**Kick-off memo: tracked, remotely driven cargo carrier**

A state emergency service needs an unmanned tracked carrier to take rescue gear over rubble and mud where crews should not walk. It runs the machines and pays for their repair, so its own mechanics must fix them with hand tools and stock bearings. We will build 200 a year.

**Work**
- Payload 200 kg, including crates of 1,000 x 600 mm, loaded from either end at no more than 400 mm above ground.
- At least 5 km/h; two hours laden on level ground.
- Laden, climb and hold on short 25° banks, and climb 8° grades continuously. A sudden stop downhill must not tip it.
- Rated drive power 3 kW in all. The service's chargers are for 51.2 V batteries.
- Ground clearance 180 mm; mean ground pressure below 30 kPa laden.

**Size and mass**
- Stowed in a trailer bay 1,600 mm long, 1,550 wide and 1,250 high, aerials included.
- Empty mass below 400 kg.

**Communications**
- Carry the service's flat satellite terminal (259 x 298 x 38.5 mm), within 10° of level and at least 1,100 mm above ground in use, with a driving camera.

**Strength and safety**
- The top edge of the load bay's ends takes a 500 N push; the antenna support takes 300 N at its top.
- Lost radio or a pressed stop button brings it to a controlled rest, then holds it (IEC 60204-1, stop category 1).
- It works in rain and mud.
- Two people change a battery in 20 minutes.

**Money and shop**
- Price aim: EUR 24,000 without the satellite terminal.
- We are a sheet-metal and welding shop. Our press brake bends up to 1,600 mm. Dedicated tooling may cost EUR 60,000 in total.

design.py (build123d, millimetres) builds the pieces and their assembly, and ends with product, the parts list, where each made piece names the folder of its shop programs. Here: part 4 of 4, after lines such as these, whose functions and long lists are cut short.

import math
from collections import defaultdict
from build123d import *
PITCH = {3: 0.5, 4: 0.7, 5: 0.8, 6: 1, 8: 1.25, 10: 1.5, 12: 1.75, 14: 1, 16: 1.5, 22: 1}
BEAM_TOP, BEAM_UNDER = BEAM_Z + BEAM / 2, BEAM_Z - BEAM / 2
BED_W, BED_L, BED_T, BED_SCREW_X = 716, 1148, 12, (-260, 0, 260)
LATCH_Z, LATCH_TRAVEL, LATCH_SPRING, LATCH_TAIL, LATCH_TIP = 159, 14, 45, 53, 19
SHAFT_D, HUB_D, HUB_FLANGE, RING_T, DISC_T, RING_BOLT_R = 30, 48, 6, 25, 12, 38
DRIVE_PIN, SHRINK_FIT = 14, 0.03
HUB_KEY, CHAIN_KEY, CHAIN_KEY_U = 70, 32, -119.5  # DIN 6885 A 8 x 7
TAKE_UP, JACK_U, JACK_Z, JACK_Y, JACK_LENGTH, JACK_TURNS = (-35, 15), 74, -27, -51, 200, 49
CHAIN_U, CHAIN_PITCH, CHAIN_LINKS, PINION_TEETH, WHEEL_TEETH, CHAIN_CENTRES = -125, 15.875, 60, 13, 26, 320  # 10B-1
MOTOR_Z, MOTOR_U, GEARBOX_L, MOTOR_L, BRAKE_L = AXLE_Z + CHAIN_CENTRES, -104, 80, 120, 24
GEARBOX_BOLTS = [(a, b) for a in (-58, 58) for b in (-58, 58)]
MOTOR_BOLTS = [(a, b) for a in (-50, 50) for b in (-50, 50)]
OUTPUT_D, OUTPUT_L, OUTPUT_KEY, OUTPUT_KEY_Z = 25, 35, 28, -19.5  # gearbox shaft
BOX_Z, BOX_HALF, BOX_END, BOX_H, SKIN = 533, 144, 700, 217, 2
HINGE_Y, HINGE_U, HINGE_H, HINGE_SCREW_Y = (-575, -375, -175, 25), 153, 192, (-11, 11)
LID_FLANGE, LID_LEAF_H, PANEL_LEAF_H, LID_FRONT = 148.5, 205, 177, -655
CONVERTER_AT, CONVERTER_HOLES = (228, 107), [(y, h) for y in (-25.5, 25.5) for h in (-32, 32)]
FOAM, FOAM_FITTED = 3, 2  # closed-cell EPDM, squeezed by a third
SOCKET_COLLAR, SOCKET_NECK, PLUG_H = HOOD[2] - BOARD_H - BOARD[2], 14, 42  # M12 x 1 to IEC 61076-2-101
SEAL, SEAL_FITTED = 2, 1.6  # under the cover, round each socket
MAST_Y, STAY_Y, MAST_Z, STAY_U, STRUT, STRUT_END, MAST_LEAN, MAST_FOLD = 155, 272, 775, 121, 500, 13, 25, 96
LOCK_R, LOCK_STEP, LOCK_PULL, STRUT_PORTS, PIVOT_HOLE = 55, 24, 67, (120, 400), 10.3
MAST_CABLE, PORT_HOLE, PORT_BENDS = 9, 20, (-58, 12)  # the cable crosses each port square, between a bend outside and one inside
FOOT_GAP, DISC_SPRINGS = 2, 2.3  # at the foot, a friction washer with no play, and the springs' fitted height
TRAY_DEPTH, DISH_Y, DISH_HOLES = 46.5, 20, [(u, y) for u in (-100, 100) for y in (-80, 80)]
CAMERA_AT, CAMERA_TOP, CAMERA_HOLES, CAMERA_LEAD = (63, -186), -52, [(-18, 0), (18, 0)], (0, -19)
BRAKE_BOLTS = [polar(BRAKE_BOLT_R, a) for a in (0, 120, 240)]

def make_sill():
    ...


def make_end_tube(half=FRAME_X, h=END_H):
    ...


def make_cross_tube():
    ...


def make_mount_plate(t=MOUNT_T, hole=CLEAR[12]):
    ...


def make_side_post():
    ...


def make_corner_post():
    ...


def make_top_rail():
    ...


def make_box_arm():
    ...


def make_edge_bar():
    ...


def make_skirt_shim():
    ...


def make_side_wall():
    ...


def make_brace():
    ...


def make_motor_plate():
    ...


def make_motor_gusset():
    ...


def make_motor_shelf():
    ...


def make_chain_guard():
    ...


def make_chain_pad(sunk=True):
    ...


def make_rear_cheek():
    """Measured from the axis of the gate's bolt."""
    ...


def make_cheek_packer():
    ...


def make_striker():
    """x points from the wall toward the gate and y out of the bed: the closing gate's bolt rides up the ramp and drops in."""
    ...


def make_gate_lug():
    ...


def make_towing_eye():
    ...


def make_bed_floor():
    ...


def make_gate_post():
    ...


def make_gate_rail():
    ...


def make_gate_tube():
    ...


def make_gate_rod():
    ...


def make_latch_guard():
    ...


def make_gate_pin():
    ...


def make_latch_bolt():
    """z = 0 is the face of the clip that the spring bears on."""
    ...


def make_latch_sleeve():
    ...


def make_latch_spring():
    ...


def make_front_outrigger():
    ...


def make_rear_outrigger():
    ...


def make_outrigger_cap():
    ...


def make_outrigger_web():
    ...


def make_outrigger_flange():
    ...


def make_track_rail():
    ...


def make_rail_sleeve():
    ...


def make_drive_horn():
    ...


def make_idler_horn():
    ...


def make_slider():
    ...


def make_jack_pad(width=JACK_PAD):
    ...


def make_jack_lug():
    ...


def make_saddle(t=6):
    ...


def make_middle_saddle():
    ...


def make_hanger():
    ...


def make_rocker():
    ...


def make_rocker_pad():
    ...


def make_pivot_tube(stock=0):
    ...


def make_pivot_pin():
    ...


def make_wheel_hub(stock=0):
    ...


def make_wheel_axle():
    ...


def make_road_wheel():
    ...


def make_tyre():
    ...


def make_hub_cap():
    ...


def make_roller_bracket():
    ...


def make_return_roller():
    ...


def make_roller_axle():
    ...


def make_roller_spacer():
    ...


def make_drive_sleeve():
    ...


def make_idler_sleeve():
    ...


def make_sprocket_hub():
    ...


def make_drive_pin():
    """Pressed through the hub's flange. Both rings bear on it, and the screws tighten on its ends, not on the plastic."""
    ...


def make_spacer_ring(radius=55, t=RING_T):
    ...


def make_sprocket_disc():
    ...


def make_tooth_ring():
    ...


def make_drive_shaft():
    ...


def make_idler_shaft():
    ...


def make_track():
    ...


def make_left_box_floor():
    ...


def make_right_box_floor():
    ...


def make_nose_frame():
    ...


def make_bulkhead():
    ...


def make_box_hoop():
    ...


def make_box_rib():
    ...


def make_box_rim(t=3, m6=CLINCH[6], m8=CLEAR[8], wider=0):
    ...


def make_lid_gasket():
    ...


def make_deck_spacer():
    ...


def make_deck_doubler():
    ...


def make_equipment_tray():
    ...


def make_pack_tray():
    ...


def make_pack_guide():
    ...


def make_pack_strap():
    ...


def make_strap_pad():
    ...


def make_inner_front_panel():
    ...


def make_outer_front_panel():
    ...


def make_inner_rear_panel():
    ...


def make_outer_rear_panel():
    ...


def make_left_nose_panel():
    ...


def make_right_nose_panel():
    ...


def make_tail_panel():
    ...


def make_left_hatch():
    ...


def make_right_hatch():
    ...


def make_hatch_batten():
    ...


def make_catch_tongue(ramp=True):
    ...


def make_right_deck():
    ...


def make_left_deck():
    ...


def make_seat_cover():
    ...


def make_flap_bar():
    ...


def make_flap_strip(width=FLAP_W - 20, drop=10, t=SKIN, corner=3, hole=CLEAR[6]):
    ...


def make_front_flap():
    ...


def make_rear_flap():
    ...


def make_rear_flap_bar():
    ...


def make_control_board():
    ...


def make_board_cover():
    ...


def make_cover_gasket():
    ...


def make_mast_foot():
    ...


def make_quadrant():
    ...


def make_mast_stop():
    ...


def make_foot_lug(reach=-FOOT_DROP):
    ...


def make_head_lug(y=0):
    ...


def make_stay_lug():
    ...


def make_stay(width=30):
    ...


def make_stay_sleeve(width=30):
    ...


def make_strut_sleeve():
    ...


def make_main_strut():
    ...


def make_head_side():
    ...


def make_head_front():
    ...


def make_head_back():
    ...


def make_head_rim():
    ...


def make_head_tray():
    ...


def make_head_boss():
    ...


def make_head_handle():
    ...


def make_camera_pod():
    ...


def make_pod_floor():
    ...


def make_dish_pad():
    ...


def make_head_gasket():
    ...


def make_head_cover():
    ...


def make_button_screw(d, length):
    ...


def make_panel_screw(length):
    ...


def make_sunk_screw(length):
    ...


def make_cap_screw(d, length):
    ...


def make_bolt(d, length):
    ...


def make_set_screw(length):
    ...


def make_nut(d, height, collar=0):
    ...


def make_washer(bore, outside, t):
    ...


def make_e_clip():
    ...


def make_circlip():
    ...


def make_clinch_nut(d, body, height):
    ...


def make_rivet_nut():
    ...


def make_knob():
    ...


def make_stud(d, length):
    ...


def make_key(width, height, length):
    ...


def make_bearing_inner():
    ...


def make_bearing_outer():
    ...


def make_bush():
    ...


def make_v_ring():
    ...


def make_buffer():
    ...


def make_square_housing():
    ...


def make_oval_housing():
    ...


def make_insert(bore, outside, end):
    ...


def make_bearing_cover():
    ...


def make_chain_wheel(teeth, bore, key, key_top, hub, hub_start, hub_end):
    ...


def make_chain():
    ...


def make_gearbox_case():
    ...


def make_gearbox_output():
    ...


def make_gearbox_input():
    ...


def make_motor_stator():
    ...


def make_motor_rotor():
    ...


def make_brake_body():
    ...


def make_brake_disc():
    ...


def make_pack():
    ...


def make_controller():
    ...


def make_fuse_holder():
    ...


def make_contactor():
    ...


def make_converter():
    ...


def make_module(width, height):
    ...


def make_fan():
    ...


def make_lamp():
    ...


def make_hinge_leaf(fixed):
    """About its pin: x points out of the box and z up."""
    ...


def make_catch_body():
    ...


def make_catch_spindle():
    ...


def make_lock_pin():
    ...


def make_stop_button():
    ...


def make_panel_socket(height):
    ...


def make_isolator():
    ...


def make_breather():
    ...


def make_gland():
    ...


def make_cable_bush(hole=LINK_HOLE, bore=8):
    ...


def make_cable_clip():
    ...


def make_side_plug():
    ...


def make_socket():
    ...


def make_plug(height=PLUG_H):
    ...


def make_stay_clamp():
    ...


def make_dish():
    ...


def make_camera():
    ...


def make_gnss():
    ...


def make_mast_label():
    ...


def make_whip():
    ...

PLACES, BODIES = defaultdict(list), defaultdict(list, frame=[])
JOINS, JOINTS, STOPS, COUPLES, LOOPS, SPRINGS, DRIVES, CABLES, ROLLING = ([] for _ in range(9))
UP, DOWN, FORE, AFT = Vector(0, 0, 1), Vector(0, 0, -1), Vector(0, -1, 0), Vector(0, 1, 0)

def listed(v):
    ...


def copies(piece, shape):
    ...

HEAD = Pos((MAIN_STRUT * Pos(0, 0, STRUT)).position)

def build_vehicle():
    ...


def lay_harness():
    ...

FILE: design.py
# ---------------------------------------------------------------- parts list

GREEN, BLACK, BRIGHT = "#4b5c44 paint", "#2b2c30 paint", "zinc steel"
STEEL, ALLOY = "mild steel S235", "aluminium 5052-H32"
MADE = [
    (STEEL, GREEN, ["Sill", "Cross tube", "End tube", "Mount plate", "Side post", "Corner post", "Top rail", "Box arm", "Edge bar", "Side wall",
                    "Brace", "Chain guard", "Rear cheek", "Cheek packer", "Gate lug", "Gate post", "Gate rail", "Gate tube", "Gate rod", "Latch guard",
                    "Left box floor", "Right box floor", "Nose frame", "Pack guide", "Bulkhead", "Box hoop", "Box rib", "Box rim", "Deck doubler",
                    "Motor gusset", "Motor shelf", "Striker",
                    "Rear flap bar", "Towing eye", "Quadrant", "Mast stop", "Foot lug", "Stay", "Main strut", "Stay sleeve", "Strut sleeve"]),
    (STEEL, BLACK, ["Front outrigger", "Rear outrigger", "Outrigger cap", "Outrigger web", "Outrigger flange", "Track rail", "Rail sleeve", "Drive horn",
                    "Slider", "Jack pad", "Jack lug", "Middle saddle", "Hanger", "Pivot tube", "Wheel hub", "Rocker pad", "Roller bracket"]),
    ("structural steel S355", GREEN, ["Motor plate", "Mast foot"]),
    ("structural steel S355", BLACK, ["Idler horn", "Saddle", "Rocker"]),
    (STEEL, BRIGHT, ["Hub cap", "Deck spacer", "Pack tray", "Pack strap", "Flap bar", "Flap strip", "Roller spacer", "Drive sleeve", "Idler sleeve",
                     "Catch tongue", "Latch sleeve"]),
    ("steel C45", BRIGHT, ["Gate pin", "Wheel axle", "Roller axle", "Sprocket hub", "Drive pin", "Drive shaft", "Idler shaft"]),
    ("steel C45", "chrome", ["Pivot pin"]),
    ("alloy steel 42CrMo4", BRIGHT, ["Latch bolt"]),  # bar as sold, quenched and tempered
    ("stainless steel 304", "stainless steel", ["Latch spring"]),
    (ALLOY, GREEN, ["Inner front panel", "Outer front panel", "Inner rear panel", "Outer rear panel", "Left nose panel", "Right nose panel", "Tail panel",
                    "Left hatch", "Right hatch", "Left deck", "Right deck", "Seat cover",
                    "Head front", "Head side", "Head back", "Head rim", "Head tray", "Head lug", "Stay lug", "Pod floor",
                    "Head handle"]),
    (ALLOY, "aluminium", ["Equipment tray", "Skirt shim"]),
    ("aluminium 6061-T6", "aluminium", ["Hatch batten"]),
    ("aluminium 6061-T6", GREEN, ["Head boss", "Camera pod"]),
    ("aluminium A380", "#1d1e21 paint", ["Road wheel"]),
    ("rubber NR", "black rubber", ["Tyre"]),
    ("rubber EPDM", "black rubber", ["Front flap", "Rear flap"]),
    ("foam", "black rubber", ["Lid gasket", "Cover gasket", "Head gasket", "Strap pad"]),
    ("PC-ABS V0", "grey plastic", ["Board cover"]),
    ("HDPE", "black plastic", ["Tooth ring", "Spacer ring", "Sprocket disc"]),
    ("acetal (POM)", "black plastic", ["Chain pad", "Dish pad"]),
    ("PA6", "black plastic", ["Return roller"]),
    ("PC", "#56627a plastic", ["Head cover"]),
    ("plywood", "#7d6660 paint", ["Bed floor"]),
    ("FR4", "green plastic", ["Control board"]),
]
STANDARD = {
    "Screw M3x6": "ISO7380 M3x6", "Screw M4x8": "ISO7380 M4x8", "Screw M5x8": "ISO7380 M5x8", "Screw M5x12": "ISO7380 M5x12",
    "Screw M6x16": "ISO7380 M6x16", "Screw M8x20": "ISO7380 M8x20", "Screw M10x80": "ISO7380 M10x80",
    "Cap screw M5x30": "ISO4762 M5x30", "Cap screw M6x16": "ISO4762 M6x16", "Cap screw M12x25": "ISO4762 M12x25",
    "Bolt M8x20": "ISO4017 M8x20", "Bolt M8x55": "ISO4017 M8x55", "Bolt M10x20": "ISO4017 M10x20", "Bolt M10x60": "ISO4017 M10x60",
    "Bolt M10x80": "ISO4017 M10x80", "Bolt M12x25": "ISO4017 M12x25", "Bolt M12x40": "ISO4017 M12x40", "Jack screw": "ISO4017 M12x200",
    "Set screw M6x8": "ISO4026 M6x8", "Locknut M6": "ISO7040 M6", "Locknut M10": "ISO7040 M10", "Thin nut M12": "ISO4035 M12",
    "Thin nut M12x1.5": "ISO4035 M12x1.5", "Gland nut": "ISO4035 M16x1.5", "Washer M8": "ISO7089 M8", "Washer M12": "ISO7089 M12",
    "Nylon washer M10": "NYLON M10", "E-clip": "DIN6799 8", "Clinch nut M4": "CLINCH M4", "Stud M6x16": "STUD M6x16",
    "Screw M4x10": "ISO7380 M4x10", "Cap screw M12x20": "ISO4762 M12x20", "Bolt M8x25": "ISO4017 M8x25", "Bolt M10x25": "ISO4017 M10x25",
    "Locknut M4": "ISO10511 M4", "Locknut M12": "ISO7040 M12", "Washer M10": "ISO7089 M10",
    "Bolt M8x16": "ISO4017 M8x16", "Bolt M12x30": "ISO4017 M12x30", "Thin nut M8": "ISO4035 M8", "Screw M5x16": "ISO7380 M5x16",
    "Sunk screw M4x8": "ISO10642 M4x8", "Clinch nut M5": "CLINCH M5", "Clinch nut M6": "CLINCH M6", "Stud M4x15": "STUD M4x15",
    "Standoff": "STANDOFF M3x10", "Bearing inner ring": "BEARING 6204", "Bearing outer ring": "BEARING 6204", "Gland": "GLAND M16",
}


def thread(d, start, end, male=False, pitch=None):
    return {"male": male, "d": d, "pitch": pitch or PITCH[d], "from": listed(start), "to": listed(end)}


def tapped(d, spots, z0, z1):
    return [thread(d, (*spot, z0), (*spot, z1)) for spot in spots]


def stem(d, length, pitch=None):
    return [thread(d, (0, 0, 0), (0, 0, -length), True, pitch)]


def bought(name, material, finish, grams, threads=()):
    return {"bought": name, "material": material, "finish": finish, "grams": grams, "threads": list(threads)}


def leaf_threads(face, h):
    return [thread(4, (face - HINGE_U, y, h - HINGE_H), (face - HINGE_U + 7, y, h - HINGE_H)) for y in HINGE_SCREW_Y]


UCF, UCFL = "flange ball bearing unit UCF206, sealed", "flange ball bearing unit UCFL205, sealed"
GEARBOX = "planetary gearbox 10:1, size 120, 140 N m, with lip seal and clamp coupling"
MOTOR = "brushless motor 48 V 1500 W 3000 rpm, 12 N m peak, IP65, with Hall sensors and thermistor"
BRAKE = "slim spring-applied brake 8 N m, 12 V 20 W, sealed, with hand release"
HINGE, CATCH = "surface hinge 40 mm, black, tapped M4 from behind", "quarter-turn latch 22 mm, with friction O-ring"

SOCKET_THREADS = [thread(d, (0, 0, SOCKET_COLLAR + SOCKET_NECK), (0, 0, SOCKET_COLLAR + start), male, 1) for d, start, male in ((14, 0, True), (12, SOCKET_NECK - 8, False))]
UNITS = {
    **{f"Panel screw M6x{length}": bought(f"flanged button screw ISO 7380-2 M6 x {length}", "stainless steel 304", "stainless steel", grams, stem(6, length))
       for length, grams in ((10, 3), (16, 4), (25, 6))},
    "Clinch nut M8": bought("self-clinching nut M8", "steel", BRIGHT, 4, tapped(8, [(0, 0)], -0.9, 5.5)),
    "Rivet nut M6": bought("countersunk knurled rivet nut M6", "steel", BRIGHT, 4, tapped(6, [(0, 0)], -6, -14)),
    "Panel nut M22": bought("panel nut M22 x 1", "steel", BRIGHT, 6, tapped(22, [(0, 0)], 0, 4)),
    "Weld nut M12": bought("weld nut DIN 929 M12", "mild steel S235", BLACK, 14, tapped(12, [(0, 0)], 0, 10)),
    "Wide washer M8": bought("large washer ISO 7093 M8", "steel", BRIGHT, 6),
    "Friction washer": bought("friction washer 10.5 x 24 x 2, moulded lining", "phenolic laminate", "black plastic", 1.5),
    "Disc springs": bought("two nested disc springs DIN 2093 A 20, 2.65 high free, 3 kN at 2.3", "spring steel", BRIGHT, 4),
    "Cover spacer": bought("spacer 4.3 x 8 x 2", "PA6", "black plastic", 0.1),
    "Circlip": bought("circlip for bores DIN 472 47 x 1.75", "spring steel", "blackened steel", 8),
    "V-ring": bought("V-ring seal for a 32 mm shaft", "rubber NBR", "black rubber", 3),
    "Key 8x7x70": bought("parallel key DIN 6885 A 8 x 7 x 70", "steel C45", "steel", 30),
    "Key 8x7x28": bought("parallel key DIN 6885 A 8 x 7 x 28", "steel C45", "steel", 11),
    "Key 8x7x32": bought("parallel key DIN 6885 A 8 x 7 x 32", "steel C45", "steel", 13),
    "Latch knob": bought("mushroom knob 20 mm with M5 stud", "stainless steel 304", "stainless steel", 28, stem(5, 10)),
    "Bush": bought("flanged bush 20 x 25 x 25", "sintered bronze", "bronze", 36),
    "Buffer": bought("polyurethane buffer 32 x 25 with M6 x 6 stud", "TPU", "#b5352c plastic", 30, stem(6, 6)),
    "Track": bought("endless corded rubber track belt 210 x 69 x 43", "rubber NR", "#3a3836 rubber", 12500),
    "Drive bearing housing": bought(UCF, "cast iron", "#4a4a46 paint", 900),
    "Drive bearing insert": bought(UCF, "bearing steel 100Cr6", "steel", 250, [thread(6, (22, 0, 35.5), (15, 0, 35.5))]),
    "Idler bearing housing": bought(UCFL, "cast iron", "#66855f paint", 480),
    "Idler bearing insert": bought(UCFL, "bearing steel 100Cr6", "steel", 140, [thread(6, (17, 0, 31.5), (12.5, 0, 31.5))]),
    "Bearing cover": bought("end cover for flange bearing unit", "PP", "black plastic", 15),
    "Chain": bought("roller chain 10B-1, 60 links", "steel", "blackened steel", 880),
    "Pinion": bought("chain sprocket 10B-1, 13 teeth, hardened, bored 24.97 with keyway", "steel C45", "steel", 430, [thread(6, (23.5, 0, 12.5), (15.8, 0, 12.5))]),
    "Chain wheel": bought("chain sprocket 10B-1, 26 teeth, hardened, bored 29.95 with keyway", "steel C45", "steel", 1270, [thread(6, (30, 0, 16), (18.3, 0, 16))]),
    "Gearbox case": bought(GEARBOX, "steel", "aluminium", 3900, tapped(8, GEARBOX_BOLTS, 0, 12) + tapped(6, MOTOR_BOLTS, GEARBOX_L, GEARBOX_L - 10)),
    "Gearbox output": bought(GEARBOX, "steel", "steel", 930),
    "Gearbox input": bought(GEARBOX, "steel", "steel", 340),
    "Motor stator": bought(MOTOR, "aluminium", "aluminium", 4300, tapped(5, BRAKE_BOLTS, MOTOR_L, MOTOR_L - 10)),
    "Motor rotor": bought(MOTOR, "steel", "steel", 1900),
    "Brake body": bought(BRAKE, "steel", "blackened steel", 1400),
    "Brake disc": bought(BRAKE, "steel", "steel", 150),
    "Battery pack": bought("LiFePO4 battery pack 51.2 V 50 Ah, 100 A, IP65, with BMS protection and thermistor", "ABS", "#27364f plastic", 23000),
    "Motor controller": bought("brushless motor controller 48 V 80 A peak, CAN, IP66", "aluminium", "aluminium", 1400),
    "Fuse holder": bought("MEGA fuse 100 A 70 V in sealed holder", "PA6", "black plastic", 110),
    "Branch fuses": bought("sealed fuse block, two circuits, 58 V: fuse 30 A and fuse 7.5 A", "PA6", "black plastic", 80),
    "Contactor": bought("contactor 200 A with precharge, coil 12 V 4 W", "PA6", "black plastic", 450),
    "Isolator": bought("battery isolator switch 60 V 200 A", "PA6", "black plastic", 180, stem(22, -14)),
    "Converter": bought("DC-DC converter 48 V to 12 V 180 W, fused, IP67", "aluminium", "aluminium", 300, tapped(6, [(h, y) for y, h in CONVERTER_HOLES], 0, 10)),
    "Radio": bought("radio receiver and router 12 V 5 W, with watchdog output, IP67", "aluminium", "black paint", 180),
    "Fan": bought("fan 80 x 20, 12 V 2 W, IP68", "PBT-GF30", "black plastic", 80),
    "Lamp": bought("LED lamp 12 V 10 W, IP67", "aluminium", "#c9cec9 plastic", 110),
    "Stop button": bought("emergency stop button 22 mm, latching switch with two break contacts, 10 A", "PA6", "#e5502e plastic", 45, stem(22, 14)),
    "Reset button": bought("push button switch 22 mm, IP67", "PA6", "black plastic", 25, stem(22, 12)),
    "Charging socket": bought("charging socket 22 mm, 60 V 30 A, with cap and two interlock contacts that the plug opens", "PA6", "black plastic", 35, stem(22, 12)),
    "Breather": bought("breather plug M12 x 1.5", "PA6", "black plastic", 5, stem(12, 10, 1.5)),
    **{name: bought(f"M12 board socket, {pins}, keyed, IP67", "brass", "nickel", 12, SOCKET_THREADS) for name, pins in (("Socket", "4 pins 4 A"), ("Link socket", "8 pins 2 A"))},
    **{name: bought(f"M12 plug, {pins}, keyed, IP67", "PA6", "black plastic", 12, stem(12, 7, 1))
       for name, pins in (("Plug", "4 pins 4 A"), ("Link plug", "8 pins 2 A"), ("Bridging plug", "pins 1-2 and 3-4 bridged"))},
    "Socket seal": bought("flat seal 14 x 17.5 x 2", "rubber NBR", "black rubber", 0.2),
    "Socket nut": bought("panel nut M14 x 1", "brass", "nickel", 3, tapped(14, [(0, 0)], 0, 3)),
    "Cable bush": bought("slit cable grommet, bore 8, for a 17 mm hole", "rubber EPDM", "black rubber", 2),
    "Port bush": bought("slit cable grommet, bore 9, for a 20 mm hole", "rubber EPDM", "black rubber", 3),
    "Cable clip": bought("push-in cable clip, 8 mm, for a 6.5 mm hole", "PA6", "black plastic", 1),
    "Side plug": bought("oval blanking plug 70 x 22", "rubber EPDM", "#38423a rubber", 8),
    "Stay clamp": bought("accessory clip for 30 mm square tube, with its screw", "PA6", "black plastic", 20),
    "Hinge fixed leaf": bought(HINGE, "zinc", "black paint", 35, leaf_threads(BOX_HALF, PANEL_LEAF_H)),
    "Hinge moving leaf": bought(HINGE, "zinc", "black paint", 30, leaf_threads(LID_FLANGE, LID_LEAF_H)),
    "Catch body": bought(CATCH, "zinc", "black paint", 20, stem(22, 6.9)),
    "Catch spindle": bought(CATCH, "zinc", "black paint", 10, tapped(5, [(0, 0)], -9.8, 0)),
    "Lock pin": bought("pin with ball detent and 30 mm pull ring, 10 x 62", "stainless steel 304", "#b98a80 paint", 55),
    "Satellite terminal": bought("flat satellite terminal 12 V 40 W", "PC", "white plastic", 1100, tapped(5, DISH_HOLES, 0, 10)),
    "Camera": bought("camera 12 V 4 W with video transmitter, IP67", "aluminium", "black paint", 260, tapped(4, CAMERA_HOLES, 0, -8)),
    "Navigation antenna": bought("GNSS antenna, adhesive base", "ASA", "black plastic", 70),
    "Radio aerial": bought("T dipole aerial 900 MHz, adhesive base", "ASA", "black plastic", 12),
    "Mast label": bought("self-adhesive label 100 x 20, printed HOLD HANDLE, THEN PULL PIN", "PC", "#e3c02f plastic", 1),
}
PIECES = {name: {"folder": name.lower().replace(" ", "_"), "material": material, "finish": finish} for material, finish, names in MADE for name in names}
PIECES |= {name: {"bought": size} | ({"finish": BRIGHT} if size[:3] in ("ISO", "DIN") else {}) for name, size in STANDARD.items()} | UNITS
PIECES["E-clip"]["flexible"] = PIECES["Circlip"]["flexible"] = True

if __name__ == "__main__":
    order = build_vehicle()
    lay_harness()
    assembly = Compound(children=[
        *copies("Sill", make_sill()),  # Sill
        *copies("Cross tube", make_cross_tube()),  # Cross tube
        *copies("End tube", make_end_tube()),  # End tube
        *copies("Mount plate", make_mount_plate()),  # Mount plate
        *copies("Side post", make_side_post()),  # Side post
        *copies("Corner post", make_corner_post()),  # Corner post
        *copies("Striker", make_striker()),  # Striker
        *copies("Motor gusset", make_motor_gusset()),  # Motor gusset
        *copies("Motor shelf", make_motor_shelf()),  # Motor shelf
        *copies("Skirt shim", make_skirt_shim()),  # Skirt shim
        *copies("Top rail", make_top_rail()),  # Top rail
        *copies("Box arm", make_box_arm()),  # Box arm
        *copies("Edge bar", make_edge_bar()),  # Edge bar
        *copies("Side wall", make_side_wall()),  # Side wall
        *copies("Brace", make_brace()),  # Brace
        *copies("Motor plate", make_motor_plate()),  # Motor plate
        *copies("Chain guard", make_chain_guard()),  # Chain guard
        *copies("Rear cheek", make_rear_cheek()),  # Rear cheek
        *copies("Cheek packer", make_cheek_packer()),  # Cheek packer
        *copies("Gate lug", make_gate_lug()),  # Gate lug
        *copies("Gate post", make_gate_post()),  # Gate post
        *copies("Gate rail", make_gate_rail()),  # Gate rail
        *copies("Gate tube", make_gate_tube()),  # Gate tube
        *copies("Gate rod", make_gate_rod()),  # Gate rod
        *copies("Latch guard", make_latch_guard()),  # Latch guard
        *copies("Left box floor", make_left_box_floor()),  # Left box floor
        *copies("Right box floor", make_right_box_floor()),  # Right box floor
        *copies("Nose frame", make_nose_frame()),  # Nose frame
        *copies("Box hoop", make_box_hoop()),  # Box hoop
        *copies("Pack guide", make_pack_guide()),  # Pack guide
        *copies("Bulkhead", make_bulkhead()),  # Bulkhead
        *copies("Box rib", make_box_rib()),  # Box rib
        *copies("Box rim", make_box_rim()),  # Box rim
        *copies("Deck doubler", make_deck_doubler()),  # Deck doubler
        *copies("Pack tray", make_pack_tray()),  # Pack tray
        *copies("Rear flap bar", make_rear_flap_bar()),  # Rear flap bar
        *copies("Inner front panel", make_inner_front_panel()),  # Inner front panel
        *copies("Outer front panel", make_outer_front_panel()),  # Outer front panel
        *copies("Inner rear panel", make_inner_rear_panel()),  # Inner rear panel
        *copies("Outer rear panel", make_outer_rear_panel()),  # Outer rear panel
        *copies("Left nose panel", make_left_nose_panel()),  # Left nose panel
        *copies("Right nose panel", make_right_nose_panel()),  # Right nose panel
        *copies("Tail panel", make_tail_panel()),  # Tail panel
        *copies("Mast foot", make_mast_foot()),  # Mast foot
        *copies("Quadrant", make_quadrant()),  # Quadrant
        *copies("Mast stop", make_mast_stop()),  # Mast stop
        *copies("Foot lug", make_foot_lug()),  # Foot lug
        *copies("Stay", make_stay()),  # Stay
        *copies("Main strut", make_main_strut()),  # Main strut
        *copies("Stay sleeve", make_stay_sleeve()),  # Stay sleeve
        *copies("Strut sleeve", make_strut_sleeve()),  # Strut sleeve
        *copies("Towing eye", make_towing_eye()),  # Towing eye
        *copies("Front outrigger", make_front_outrigger()),  # Front outrigger
        *copies("Rear outrigger", make_rear_outrigger()),  # Rear outrigger
        *copies("Jack pad", make_jack_pad()),  # Jack pad
        *copies("Outrigger cap", make_outrigger_cap()),  # Outrigger cap
        *copies("Outrigger web", make_outrigger_web()),  # Outrigger web
        *copies("Outrigger flange", make_outrigger_flange()),  # Outrigger flange
        *copies("Track rail", make_track_rail()),  # Track rail
        *copies("Rail sleeve", make_rail_sleeve()),  # Rail sleeve
        *copies("Drive horn", make_drive_horn()),  # Drive horn
        *copies("Idler horn", make_idler_horn()),  # Idler horn
        *copies("Slider", make_slider()),  # Slider
        *copies("Jack lug", make_jack_lug()),  # Jack lug
        *copies("Saddle", make_saddle()),  # Saddle
        *copies("Middle saddle", make_middle_saddle()),  # Middle saddle
        *copies("Hanger", make_hanger()),  # Hanger
        *copies("Rocker", make_rocker()),  # Rocker
        *copies("Rocker pad", make_rocker_pad()),  # Rocker pad
        *copies("Pivot tube", make_pivot_tube()),  # Pivot tube
        *copies("Wheel hub", make_wheel_hub()),  # Wheel hub
        *copies("Roller bracket", make_roller_bracket()),  # Roller bracket
        *copies("Hub cap", make_hub_cap()),  # Hub cap
        *copies("Deck spacer", make_deck_spacer()),  # Deck spacer
        *copies("Equipment tray", make_equipment_tray()),  # Equipment tray
        *copies("Pack strap", make_pack_strap()),  # Pack strap
        *copies("Flap bar", make_flap_bar()),  # Flap bar
        *copies("Flap strip", make_flap_strip()),  # Flap strip
        *copies("Roller spacer", make_roller_spacer()),  # Roller spacer
        *copies("Drive sleeve", make_drive_sleeve()),  # Drive sleeve
        *copies("Idler sleeve", make_idler_sleeve()),  # Idler sleeve
        *copies("Catch tongue", make_catch_tongue()),  # Catch tongue
        *copies("Gate pin", make_gate_pin()),  # Gate pin
        *copies("Latch bolt", make_latch_bolt()),  # Latch bolt
        *copies("Pivot pin", make_pivot_pin()),  # Pivot pin
        *copies("Wheel axle", make_wheel_axle()),  # Wheel axle
        *copies("Roller axle", make_roller_axle()),  # Roller axle
        *copies("Sprocket hub", make_sprocket_hub()),  # Sprocket hub
        *copies("Drive pin", make_drive_pin()),  # Drive pin
        *copies("Drive shaft", make_drive_shaft()),  # Drive shaft
        *copies("Idler shaft", make_idler_shaft()),  # Idler shaft
        *copies("Latch spring", make_latch_spring()),  # Latch spring
        *copies("Latch sleeve", make_latch_sleeve()),  # Latch sleeve
        *copies("Left hatch", make_left_hatch()),  # Left hatch
        *copies("Right hatch", make_right_hatch()),  # Right hatch
        *copies("Left deck", make_left_deck()),  # Left deck
        *copies("Right deck", make_right_deck()),  # Right deck
        *copies("Seat cover", make_seat_cover()),  # Seat cover
        *copies("Hatch batten", make_hatch_batten()),  # Hatch batten
        *copies("Head front", make_head_front()),  # Head front
        *copies("Head side", make_head_side()),  # Head side
        *copies("Head back", make_head_back()),  # Head back
        *copies("Head rim", make_head_rim()),  # Head rim
        *copies("Head tray", make_head_tray()),  # Head tray
        *copies("Head lug", make_head_lug()),  # Head lug
        *copies("Stay lug", make_stay_lug()),  # Stay lug
        *copies("Pod floor", make_pod_floor()),  # Pod floor
        *copies("Head boss", make_head_boss()),  # Head boss
        *copies("Head handle", make_head_handle()),  # Head handle
        *copies("Camera pod", make_camera_pod()),  # Camera pod
        *copies("Road wheel", make_road_wheel()),  # Road wheel
        *copies("Tyre", make_tyre()),  # Tyre
        *copies("Front flap", make_front_flap()),  # Front flap
        *copies("Rear flap", make_rear_flap()),  # Rear flap
        *copies("Lid gasket", make_lid_gasket()),  # Lid gasket
        *copies("Cover gasket", make_cover_gasket()),  # Cover gasket
        *copies("Head gasket", make_head_gasket()),  # Head gasket
        *copies("Strap pad", make_strap_pad()),  # Strap pad
        *copies("Dish pad", make_dish_pad()),  # Dish pad
        *copies("Tooth ring", make_tooth_ring()),  # Tooth ring
        *copies("Spacer ring", make_spacer_ring()),  # Spacer ring
        *copies("Sprocket disc", make_sprocket_disc()),  # Sprocket disc
        *copies("Chain pad", make_chain_pad()),  # Chain pad
        *copies("Return roller", make_return_roller()),  # Return roller
        *copies("Head cover", make_head_cover()),  # Head cover
        *copies("Board cover", make_board_cover()),  # Board cover
        *copies("Bed floor", make_bed_floor()),  # Bed floor
        *copies("Control board", make_control_board()),  # Control board
        *copies("Screw M3x6", make_button_screw(3, 6)),  # Screw M3x6
        *copies("Screw M4x8", make_button_screw(4, 8)),  # Screw M4x8
        *copies("Screw M4x10", make_button_screw(4, 10)),  # Screw M4x10
        *copies("Screw M5x8", make_button_screw(5, 8)),  # Screw M5x8
        *copies("Screw M5x12", make_button_screw(5, 12)),  # Screw M5x12
        *copies("Screw M5x16", make_button_screw(5, 16)),  # Screw M5x16
        *copies("Sunk screw M4x8", make_sunk_screw(8)),  # Sunk screw M4x8
        *copies("Screw M6x16", make_button_screw(6, 16)),  # Screw M6x16
        *copies("Screw M8x20", make_button_screw(8, 20)),  # Screw M8x20
        *copies("Screw M10x80", make_button_screw(10, 80)),  # Screw M10x80
        *copies("Cap screw M5x30", make_cap_screw(5, 30)),  # Cap screw M5x30
        *copies("Cap screw M6x16", make_cap_screw(6, 16)),  # Cap screw M6x16
        *copies("Cap screw M12x20", make_cap_screw(12, 20)),  # Cap screw M12x20
        *copies("Cap screw M12x25", make_cap_screw(12, 25)),  # Cap screw M12x25
        *copies("Bolt M8x20", make_bolt(8, 20)),  # Bolt M8x20
        *copies("Bolt M8x25", make_bolt(8, 25)),  # Bolt M8x25
        *copies("Bolt M8x16", make_bolt(8, 16)),  # Bolt M8x16
        *copies("Bolt M8x55", make_bolt(8, 55)),  # Bolt M8x55
        *copies("Bolt M10x20", make_bolt(10, 20)),  # Bolt M10x20
        *copies("Bolt M10x25", make_bolt(10, 25)),  # Bolt M10x25
        *copies("Bolt M10x60", make_bolt(10, 60)),  # Bolt M10x60
        *copies("Bolt M10x80", make_bolt(10, 80)),  # Bolt M10x80
        *copies("Bolt M12x25", make_bolt(12, 25)),  # Bolt M12x25
        *copies("Bolt M12x30", make_bolt(12, 30)),  # Bolt M12x30
        *copies("Bolt M12x40", make_bolt(12, 40)),  # Bolt M12x40
        *copies("Jack screw", make_bolt(12, JACK_LENGTH)),  # Jack screw
        *copies("Set screw M6x8", make_set_screw(8)),  # Set screw M6x8
        *copies("Locknut M4", make_nut(4, 3.2, 1.8)),  # Locknut M4
        *copies("Locknut M6", make_nut(6, 5.2, 1.8)),  # Locknut M6
        *copies("Locknut M10", make_nut(10, 8.4, 3)),  # Locknut M10
        *copies("Locknut M12", make_nut(12, 10.8, 3.6)),  # Locknut M12
        *copies("Thin nut M12", make_nut(12, 6)),  # Thin nut M12
        *copies("Thin nut M12x1.5", make_nut(12, 6)),  # Thin nut M12x1.5
        *copies("Gland nut", make_nut(16, 8)),  # Gland nut
        *copies("Thin nut M8", make_nut(8, 4)),  # Thin nut M8
        *copies("Weld nut M12", make_nut(12, 10)),  # Weld nut M12
        *copies("Wide washer M8", make_washer(8.4, 24, 2)),  # Wide washer M8
        *copies("Friction washer", make_washer(10.5, 24, FOOT_GAP)),  # Friction washer
        *copies("Disc springs", make_washer(10.2, 20, DISC_SPRINGS)),  # Disc springs
        *copies("Cover spacer", make_washer(4.3, 8, FOAM_FITTED)),  # Cover spacer
        *copies("Washer M8", make_washer(8.4, 16, 1.6)),  # Washer M8
        *copies("Washer M10", make_washer(10.5, 20, 2)),  # Washer M10
        *copies("Washer M12", make_washer(13, 24, 2.5)),  # Washer M12
        *copies("Nylon washer M10", make_washer(10.5, 20, 2)),  # Nylon washer M10
        *copies("E-clip", make_e_clip()),  # E-clip
        *copies("Circlip", make_circlip()),  # Circlip
        *copies("Clinch nut M4", make_clinch_nut(4, 7.9, 2)),  # Clinch nut M4
        *copies("Clinch nut M5", make_clinch_nut(5, 8.7, 2)),  # Clinch nut M5
        *copies("Clinch nut M6", make_clinch_nut(6, 11, 4)),  # Clinch nut M6
        *copies("Clinch nut M8", make_clinch_nut(8, 12.7, 5.5)),  # Clinch nut M8
        *copies("Rivet nut M6", make_rivet_nut()),  # Rivet nut M6
        *copies("Stud M4x15", make_stud(4, 15)),  # Stud M4x15
        *copies("Stud M6x16", make_stud(6, 16)),  # Stud M6x16
        *copies("Standoff", make_washer(3, 4.2, 10)),  # Standoff
        *copies("Bearing inner ring", make_bearing_inner()),  # Bearing inner ring
        *copies("Bearing outer ring", make_bearing_outer()),  # Bearing outer ring
        *copies("Gland", make_gland()),  # Gland
        *copies("Panel screw M6x10", make_panel_screw(10)),  # Panel screw M6x10
        *copies("Panel screw M6x16", make_panel_screw(16)),  # Panel screw M6x16
        *copies("Panel screw M6x25", make_panel_screw(25)),  # Panel screw M6x25
        *copies("Panel nut M22", make_nut(22, 4)),  # Panel nut M22
        *copies("Key 8x7x70", make_key(8, 7, 70)),  # Key 8x7x70
        *copies("Key 8x7x28", make_key(8, 7, OUTPUT_KEY)),  # Key 8x7x28
        *copies("Key 8x7x32", make_key(8, 7, CHAIN_KEY)),  # Key 8x7x32
        *copies("Latch knob", make_knob()),  # Latch knob
        *copies("Bush", make_bush()),  # Bush
        *copies("V-ring", make_v_ring()),  # V-ring
        *copies("Buffer", make_buffer()),  # Buffer
        *copies("Track", make_track()),  # Track
        *copies("Drive bearing housing", make_square_housing()),  # Drive bearing housing
        *copies("Drive bearing insert", make_insert(SHAFT_D, 44, 40)),  # Drive bearing insert
        *copies("Idler bearing housing", make_oval_housing()),  # Idler bearing housing
        *copies("Idler bearing insert", make_insert(25, 34, 36)),  # Idler bearing insert
        *copies("Bearing cover", make_bearing_cover()),  # Bearing cover
        *copies("Chain", make_chain()),  # Chain
        *copies("Pinion", make_chain_wheel(PINION_TEETH, OUTPUT_D - SHRINK_FIT, 8, 15.5, 47, -13.5, 16.5)),  # Pinion
        *copies("Chain wheel", make_chain_wheel(WHEEL_TEETH, SHAFT_D - 0.02 - SHRINK_FIT, 8, 18, 60, -12, 20)),  # Chain wheel
        *copies("Gearbox case", make_gearbox_case()),  # Gearbox case
        *copies("Gearbox output", make_gearbox_output()),  # Gearbox output
        *copies("Gearbox input", make_gearbox_input()),  # Gearbox input
        *copies("Motor stator", make_motor_stator()),  # Motor stator
        *copies("Motor rotor", make_motor_rotor()),  # Motor rotor
        *copies("Brake body", make_brake_body()),  # Brake body
        *copies("Brake disc", make_brake_disc()),  # Brake disc
        *copies("Battery pack", make_pack()),  # Battery pack
        *copies("Motor controller", make_controller()),  # Motor controller
        *copies("Fuse holder", make_fuse_holder()),  # Fuse holder
        *copies("Contactor", make_contactor()),  # Contactor
        *copies("Isolator", make_isolator()),  # Isolator
        *copies("Converter", make_converter()),  # Converter
        *copies("Radio", make_module(70, 25)),  # Radio
        *copies("Branch fuses", make_module(36, 28)),  # Branch fuses
        *copies("Fan", make_fan()),  # Fan
        *copies("Lamp", make_lamp()),  # Lamp
        *copies("Stop button", make_stop_button()),  # Stop button
        *copies("Reset button", make_panel_socket(12)),  # Reset button
        *copies("Charging socket", make_panel_socket(16)),  # Charging socket
        *copies("Breather", make_breather()),  # Breather
        *copies("Socket", make_socket()),  # Socket
        *copies("Link socket", make_socket()),  # Link socket
        *copies("Socket nut", make_nut(14, 3)),  # Socket nut
        *copies("Socket seal", make_washer(14, 17.5, SEAL)),  # Socket seal
        *copies("Plug", make_plug()),  # Plug
        *copies("Link plug", make_plug()),  # Link plug
        *copies("Bridging plug", make_plug(24)),  # Bridging plug
        *copies("Cable bush", make_cable_bush()),  # Cable bush
        *copies("Port bush", make_cable_bush(PORT_HOLE, MAST_CABLE)),  # Port bush
        *copies("Cable clip", make_cable_clip()),  # Cable clip
        *copies("Side plug", make_side_plug()),  # Side plug
        *copies("Stay clamp", make_stay_clamp()),  # Stay clamp
        *copies("Hinge fixed leaf", make_hinge_leaf(True)),  # Hinge fixed leaf
        *copies("Hinge moving leaf", make_hinge_leaf(False)),  # Hinge moving leaf
        *copies("Catch body", make_catch_body()),  # Catch body
        *copies("Catch spindle", make_catch_spindle()),  # Catch spindle
        *copies("Lock pin", make_lock_pin()),  # Lock pin
        *copies("Satellite terminal", make_dish()),  # Satellite terminal
        *copies("Camera", make_camera()),  # Camera
        *copies("Navigation antenna", make_gnss()),  # Navigation antenna
        *copies("Radio aerial", make_whip()),  # Radio aerial
        *copies("Mast label", make_mast_label()),  # Mast label
    ])
    product = {
        "name": "Tracked rescue carrier",
        "yearly": 200,
        "pieces": PIECES,
        "bodies": BODIES,
        # Screws that have no locknut go in with medium threadlocker, which also seals them
        "joins": JOINS,
        "joints": JOINTS,
        "stops": STOPS,
        "loops": LOOPS,
        "couples": COUPLES,
        "springs": SPRINGS,
        "drives": DRIVES,
        # 51.2 V rail, one in each box and never joined to the other: pack 50 Ah, fuse 100 A, isolator, contactor, controller; 35 A rated and
        #   80 A peak, on 16 mm2 leads. Each pack has its own charging socket, on the pack side of its isolator, through a 30 A fuse.
        # 12 V rail, one in each box: converter 15 A, fed from the load side of the isolator through a 7.5 A fuse, to the control board
        #   (3.1 A, fuse 4 A); on the left also to the radio and the mast (4.5 A).
        # Stop loops: each stop button and each charging socket has two break contacts, one in the left board's loop and one in the right's,
        #   all in series. The link cable carries only these loops and CAN: it crosses pins 1 with 3 and 2 with 4, and runs 5 to 8 straight.
        # Stop rail, 12 V 2 A a box, for contactor and brake: two relays in series, held by the loop. An open loop or a lost radio is a stop of
        #   category 1 (IEC 60204-1): the controllers ramp to rest, and after 0.5 s the drives are cut and the brakes fall, for the loop by the
        #   relays alone. The reset button starts again. The board's tilt sensor holds the speed downhill to 1.3 m/s at 10 degrees,
        #   0.8 at 20 and 0.4 at 30, from which the carrier stays upright, empty or laden, even if the brakes fall at once.
        # Each motor: three orange phase leads and one lead for Hall sensors and thermistor, to its controller; CAN from the board.
        # Each brake (1.7 A), contactor coil, lamp and fan: a two-core lead to its own low-side switch on the board.
        # The fan blows over motor and controller, and out through the floor's vents and chain slot.
        # Terminal, camera, navigation antenna and aerial: the hybrid mast cable, from the radio through the main strut.
        "cables": CABLES,
        "order": order,
        "tools": [{"on": "Bed floor-1", "at": [0, 0, BEAM_TOP + BED_T], "payload_kg": 200}],
        "carries": [{"on": ["Bed floor-1"], "newtons": 2000}],
        "rolls": {"along": listed(FORE), "wheels": ROLLING, "driven_by": ROLLING[0][0]},
        "show": [{"move": {"left sprocket": 540, "right sprocket": 540}, "seconds": 2},
                 {"move": {"front gate left bolt": LATCH_TRAVEL, "front gate right bolt": LATCH_TRAVEL, "mast pin": LOCK_PULL}, "seconds": 0.4},
                 {"move": {"front gate": 90, "mast": MAST_FOLD}, "seconds": 1.3},
                 {"move": {"front gate": 0, "mast": 0}, "seconds": 1.1},
                 {"move": {"front gate left bolt": 0, "front gate right bolt": 0, "mast pin": 0}, "seconds": 0.3},
                 {"move": {"left sprocket": 0, "right sprocket": 0}, "seconds": 1.6}],
        "spec": {"grams": 300000, "volts": 51.2, "watts": 3000,
                 "loads": [{"on": "Gate rail-1", "newtons": 500, "way": listed(FORE)}, {"on": "Main strut-1", "newtons": 300, "way": listed(FORE), "at": listed(HEAD.position)}]},
    }
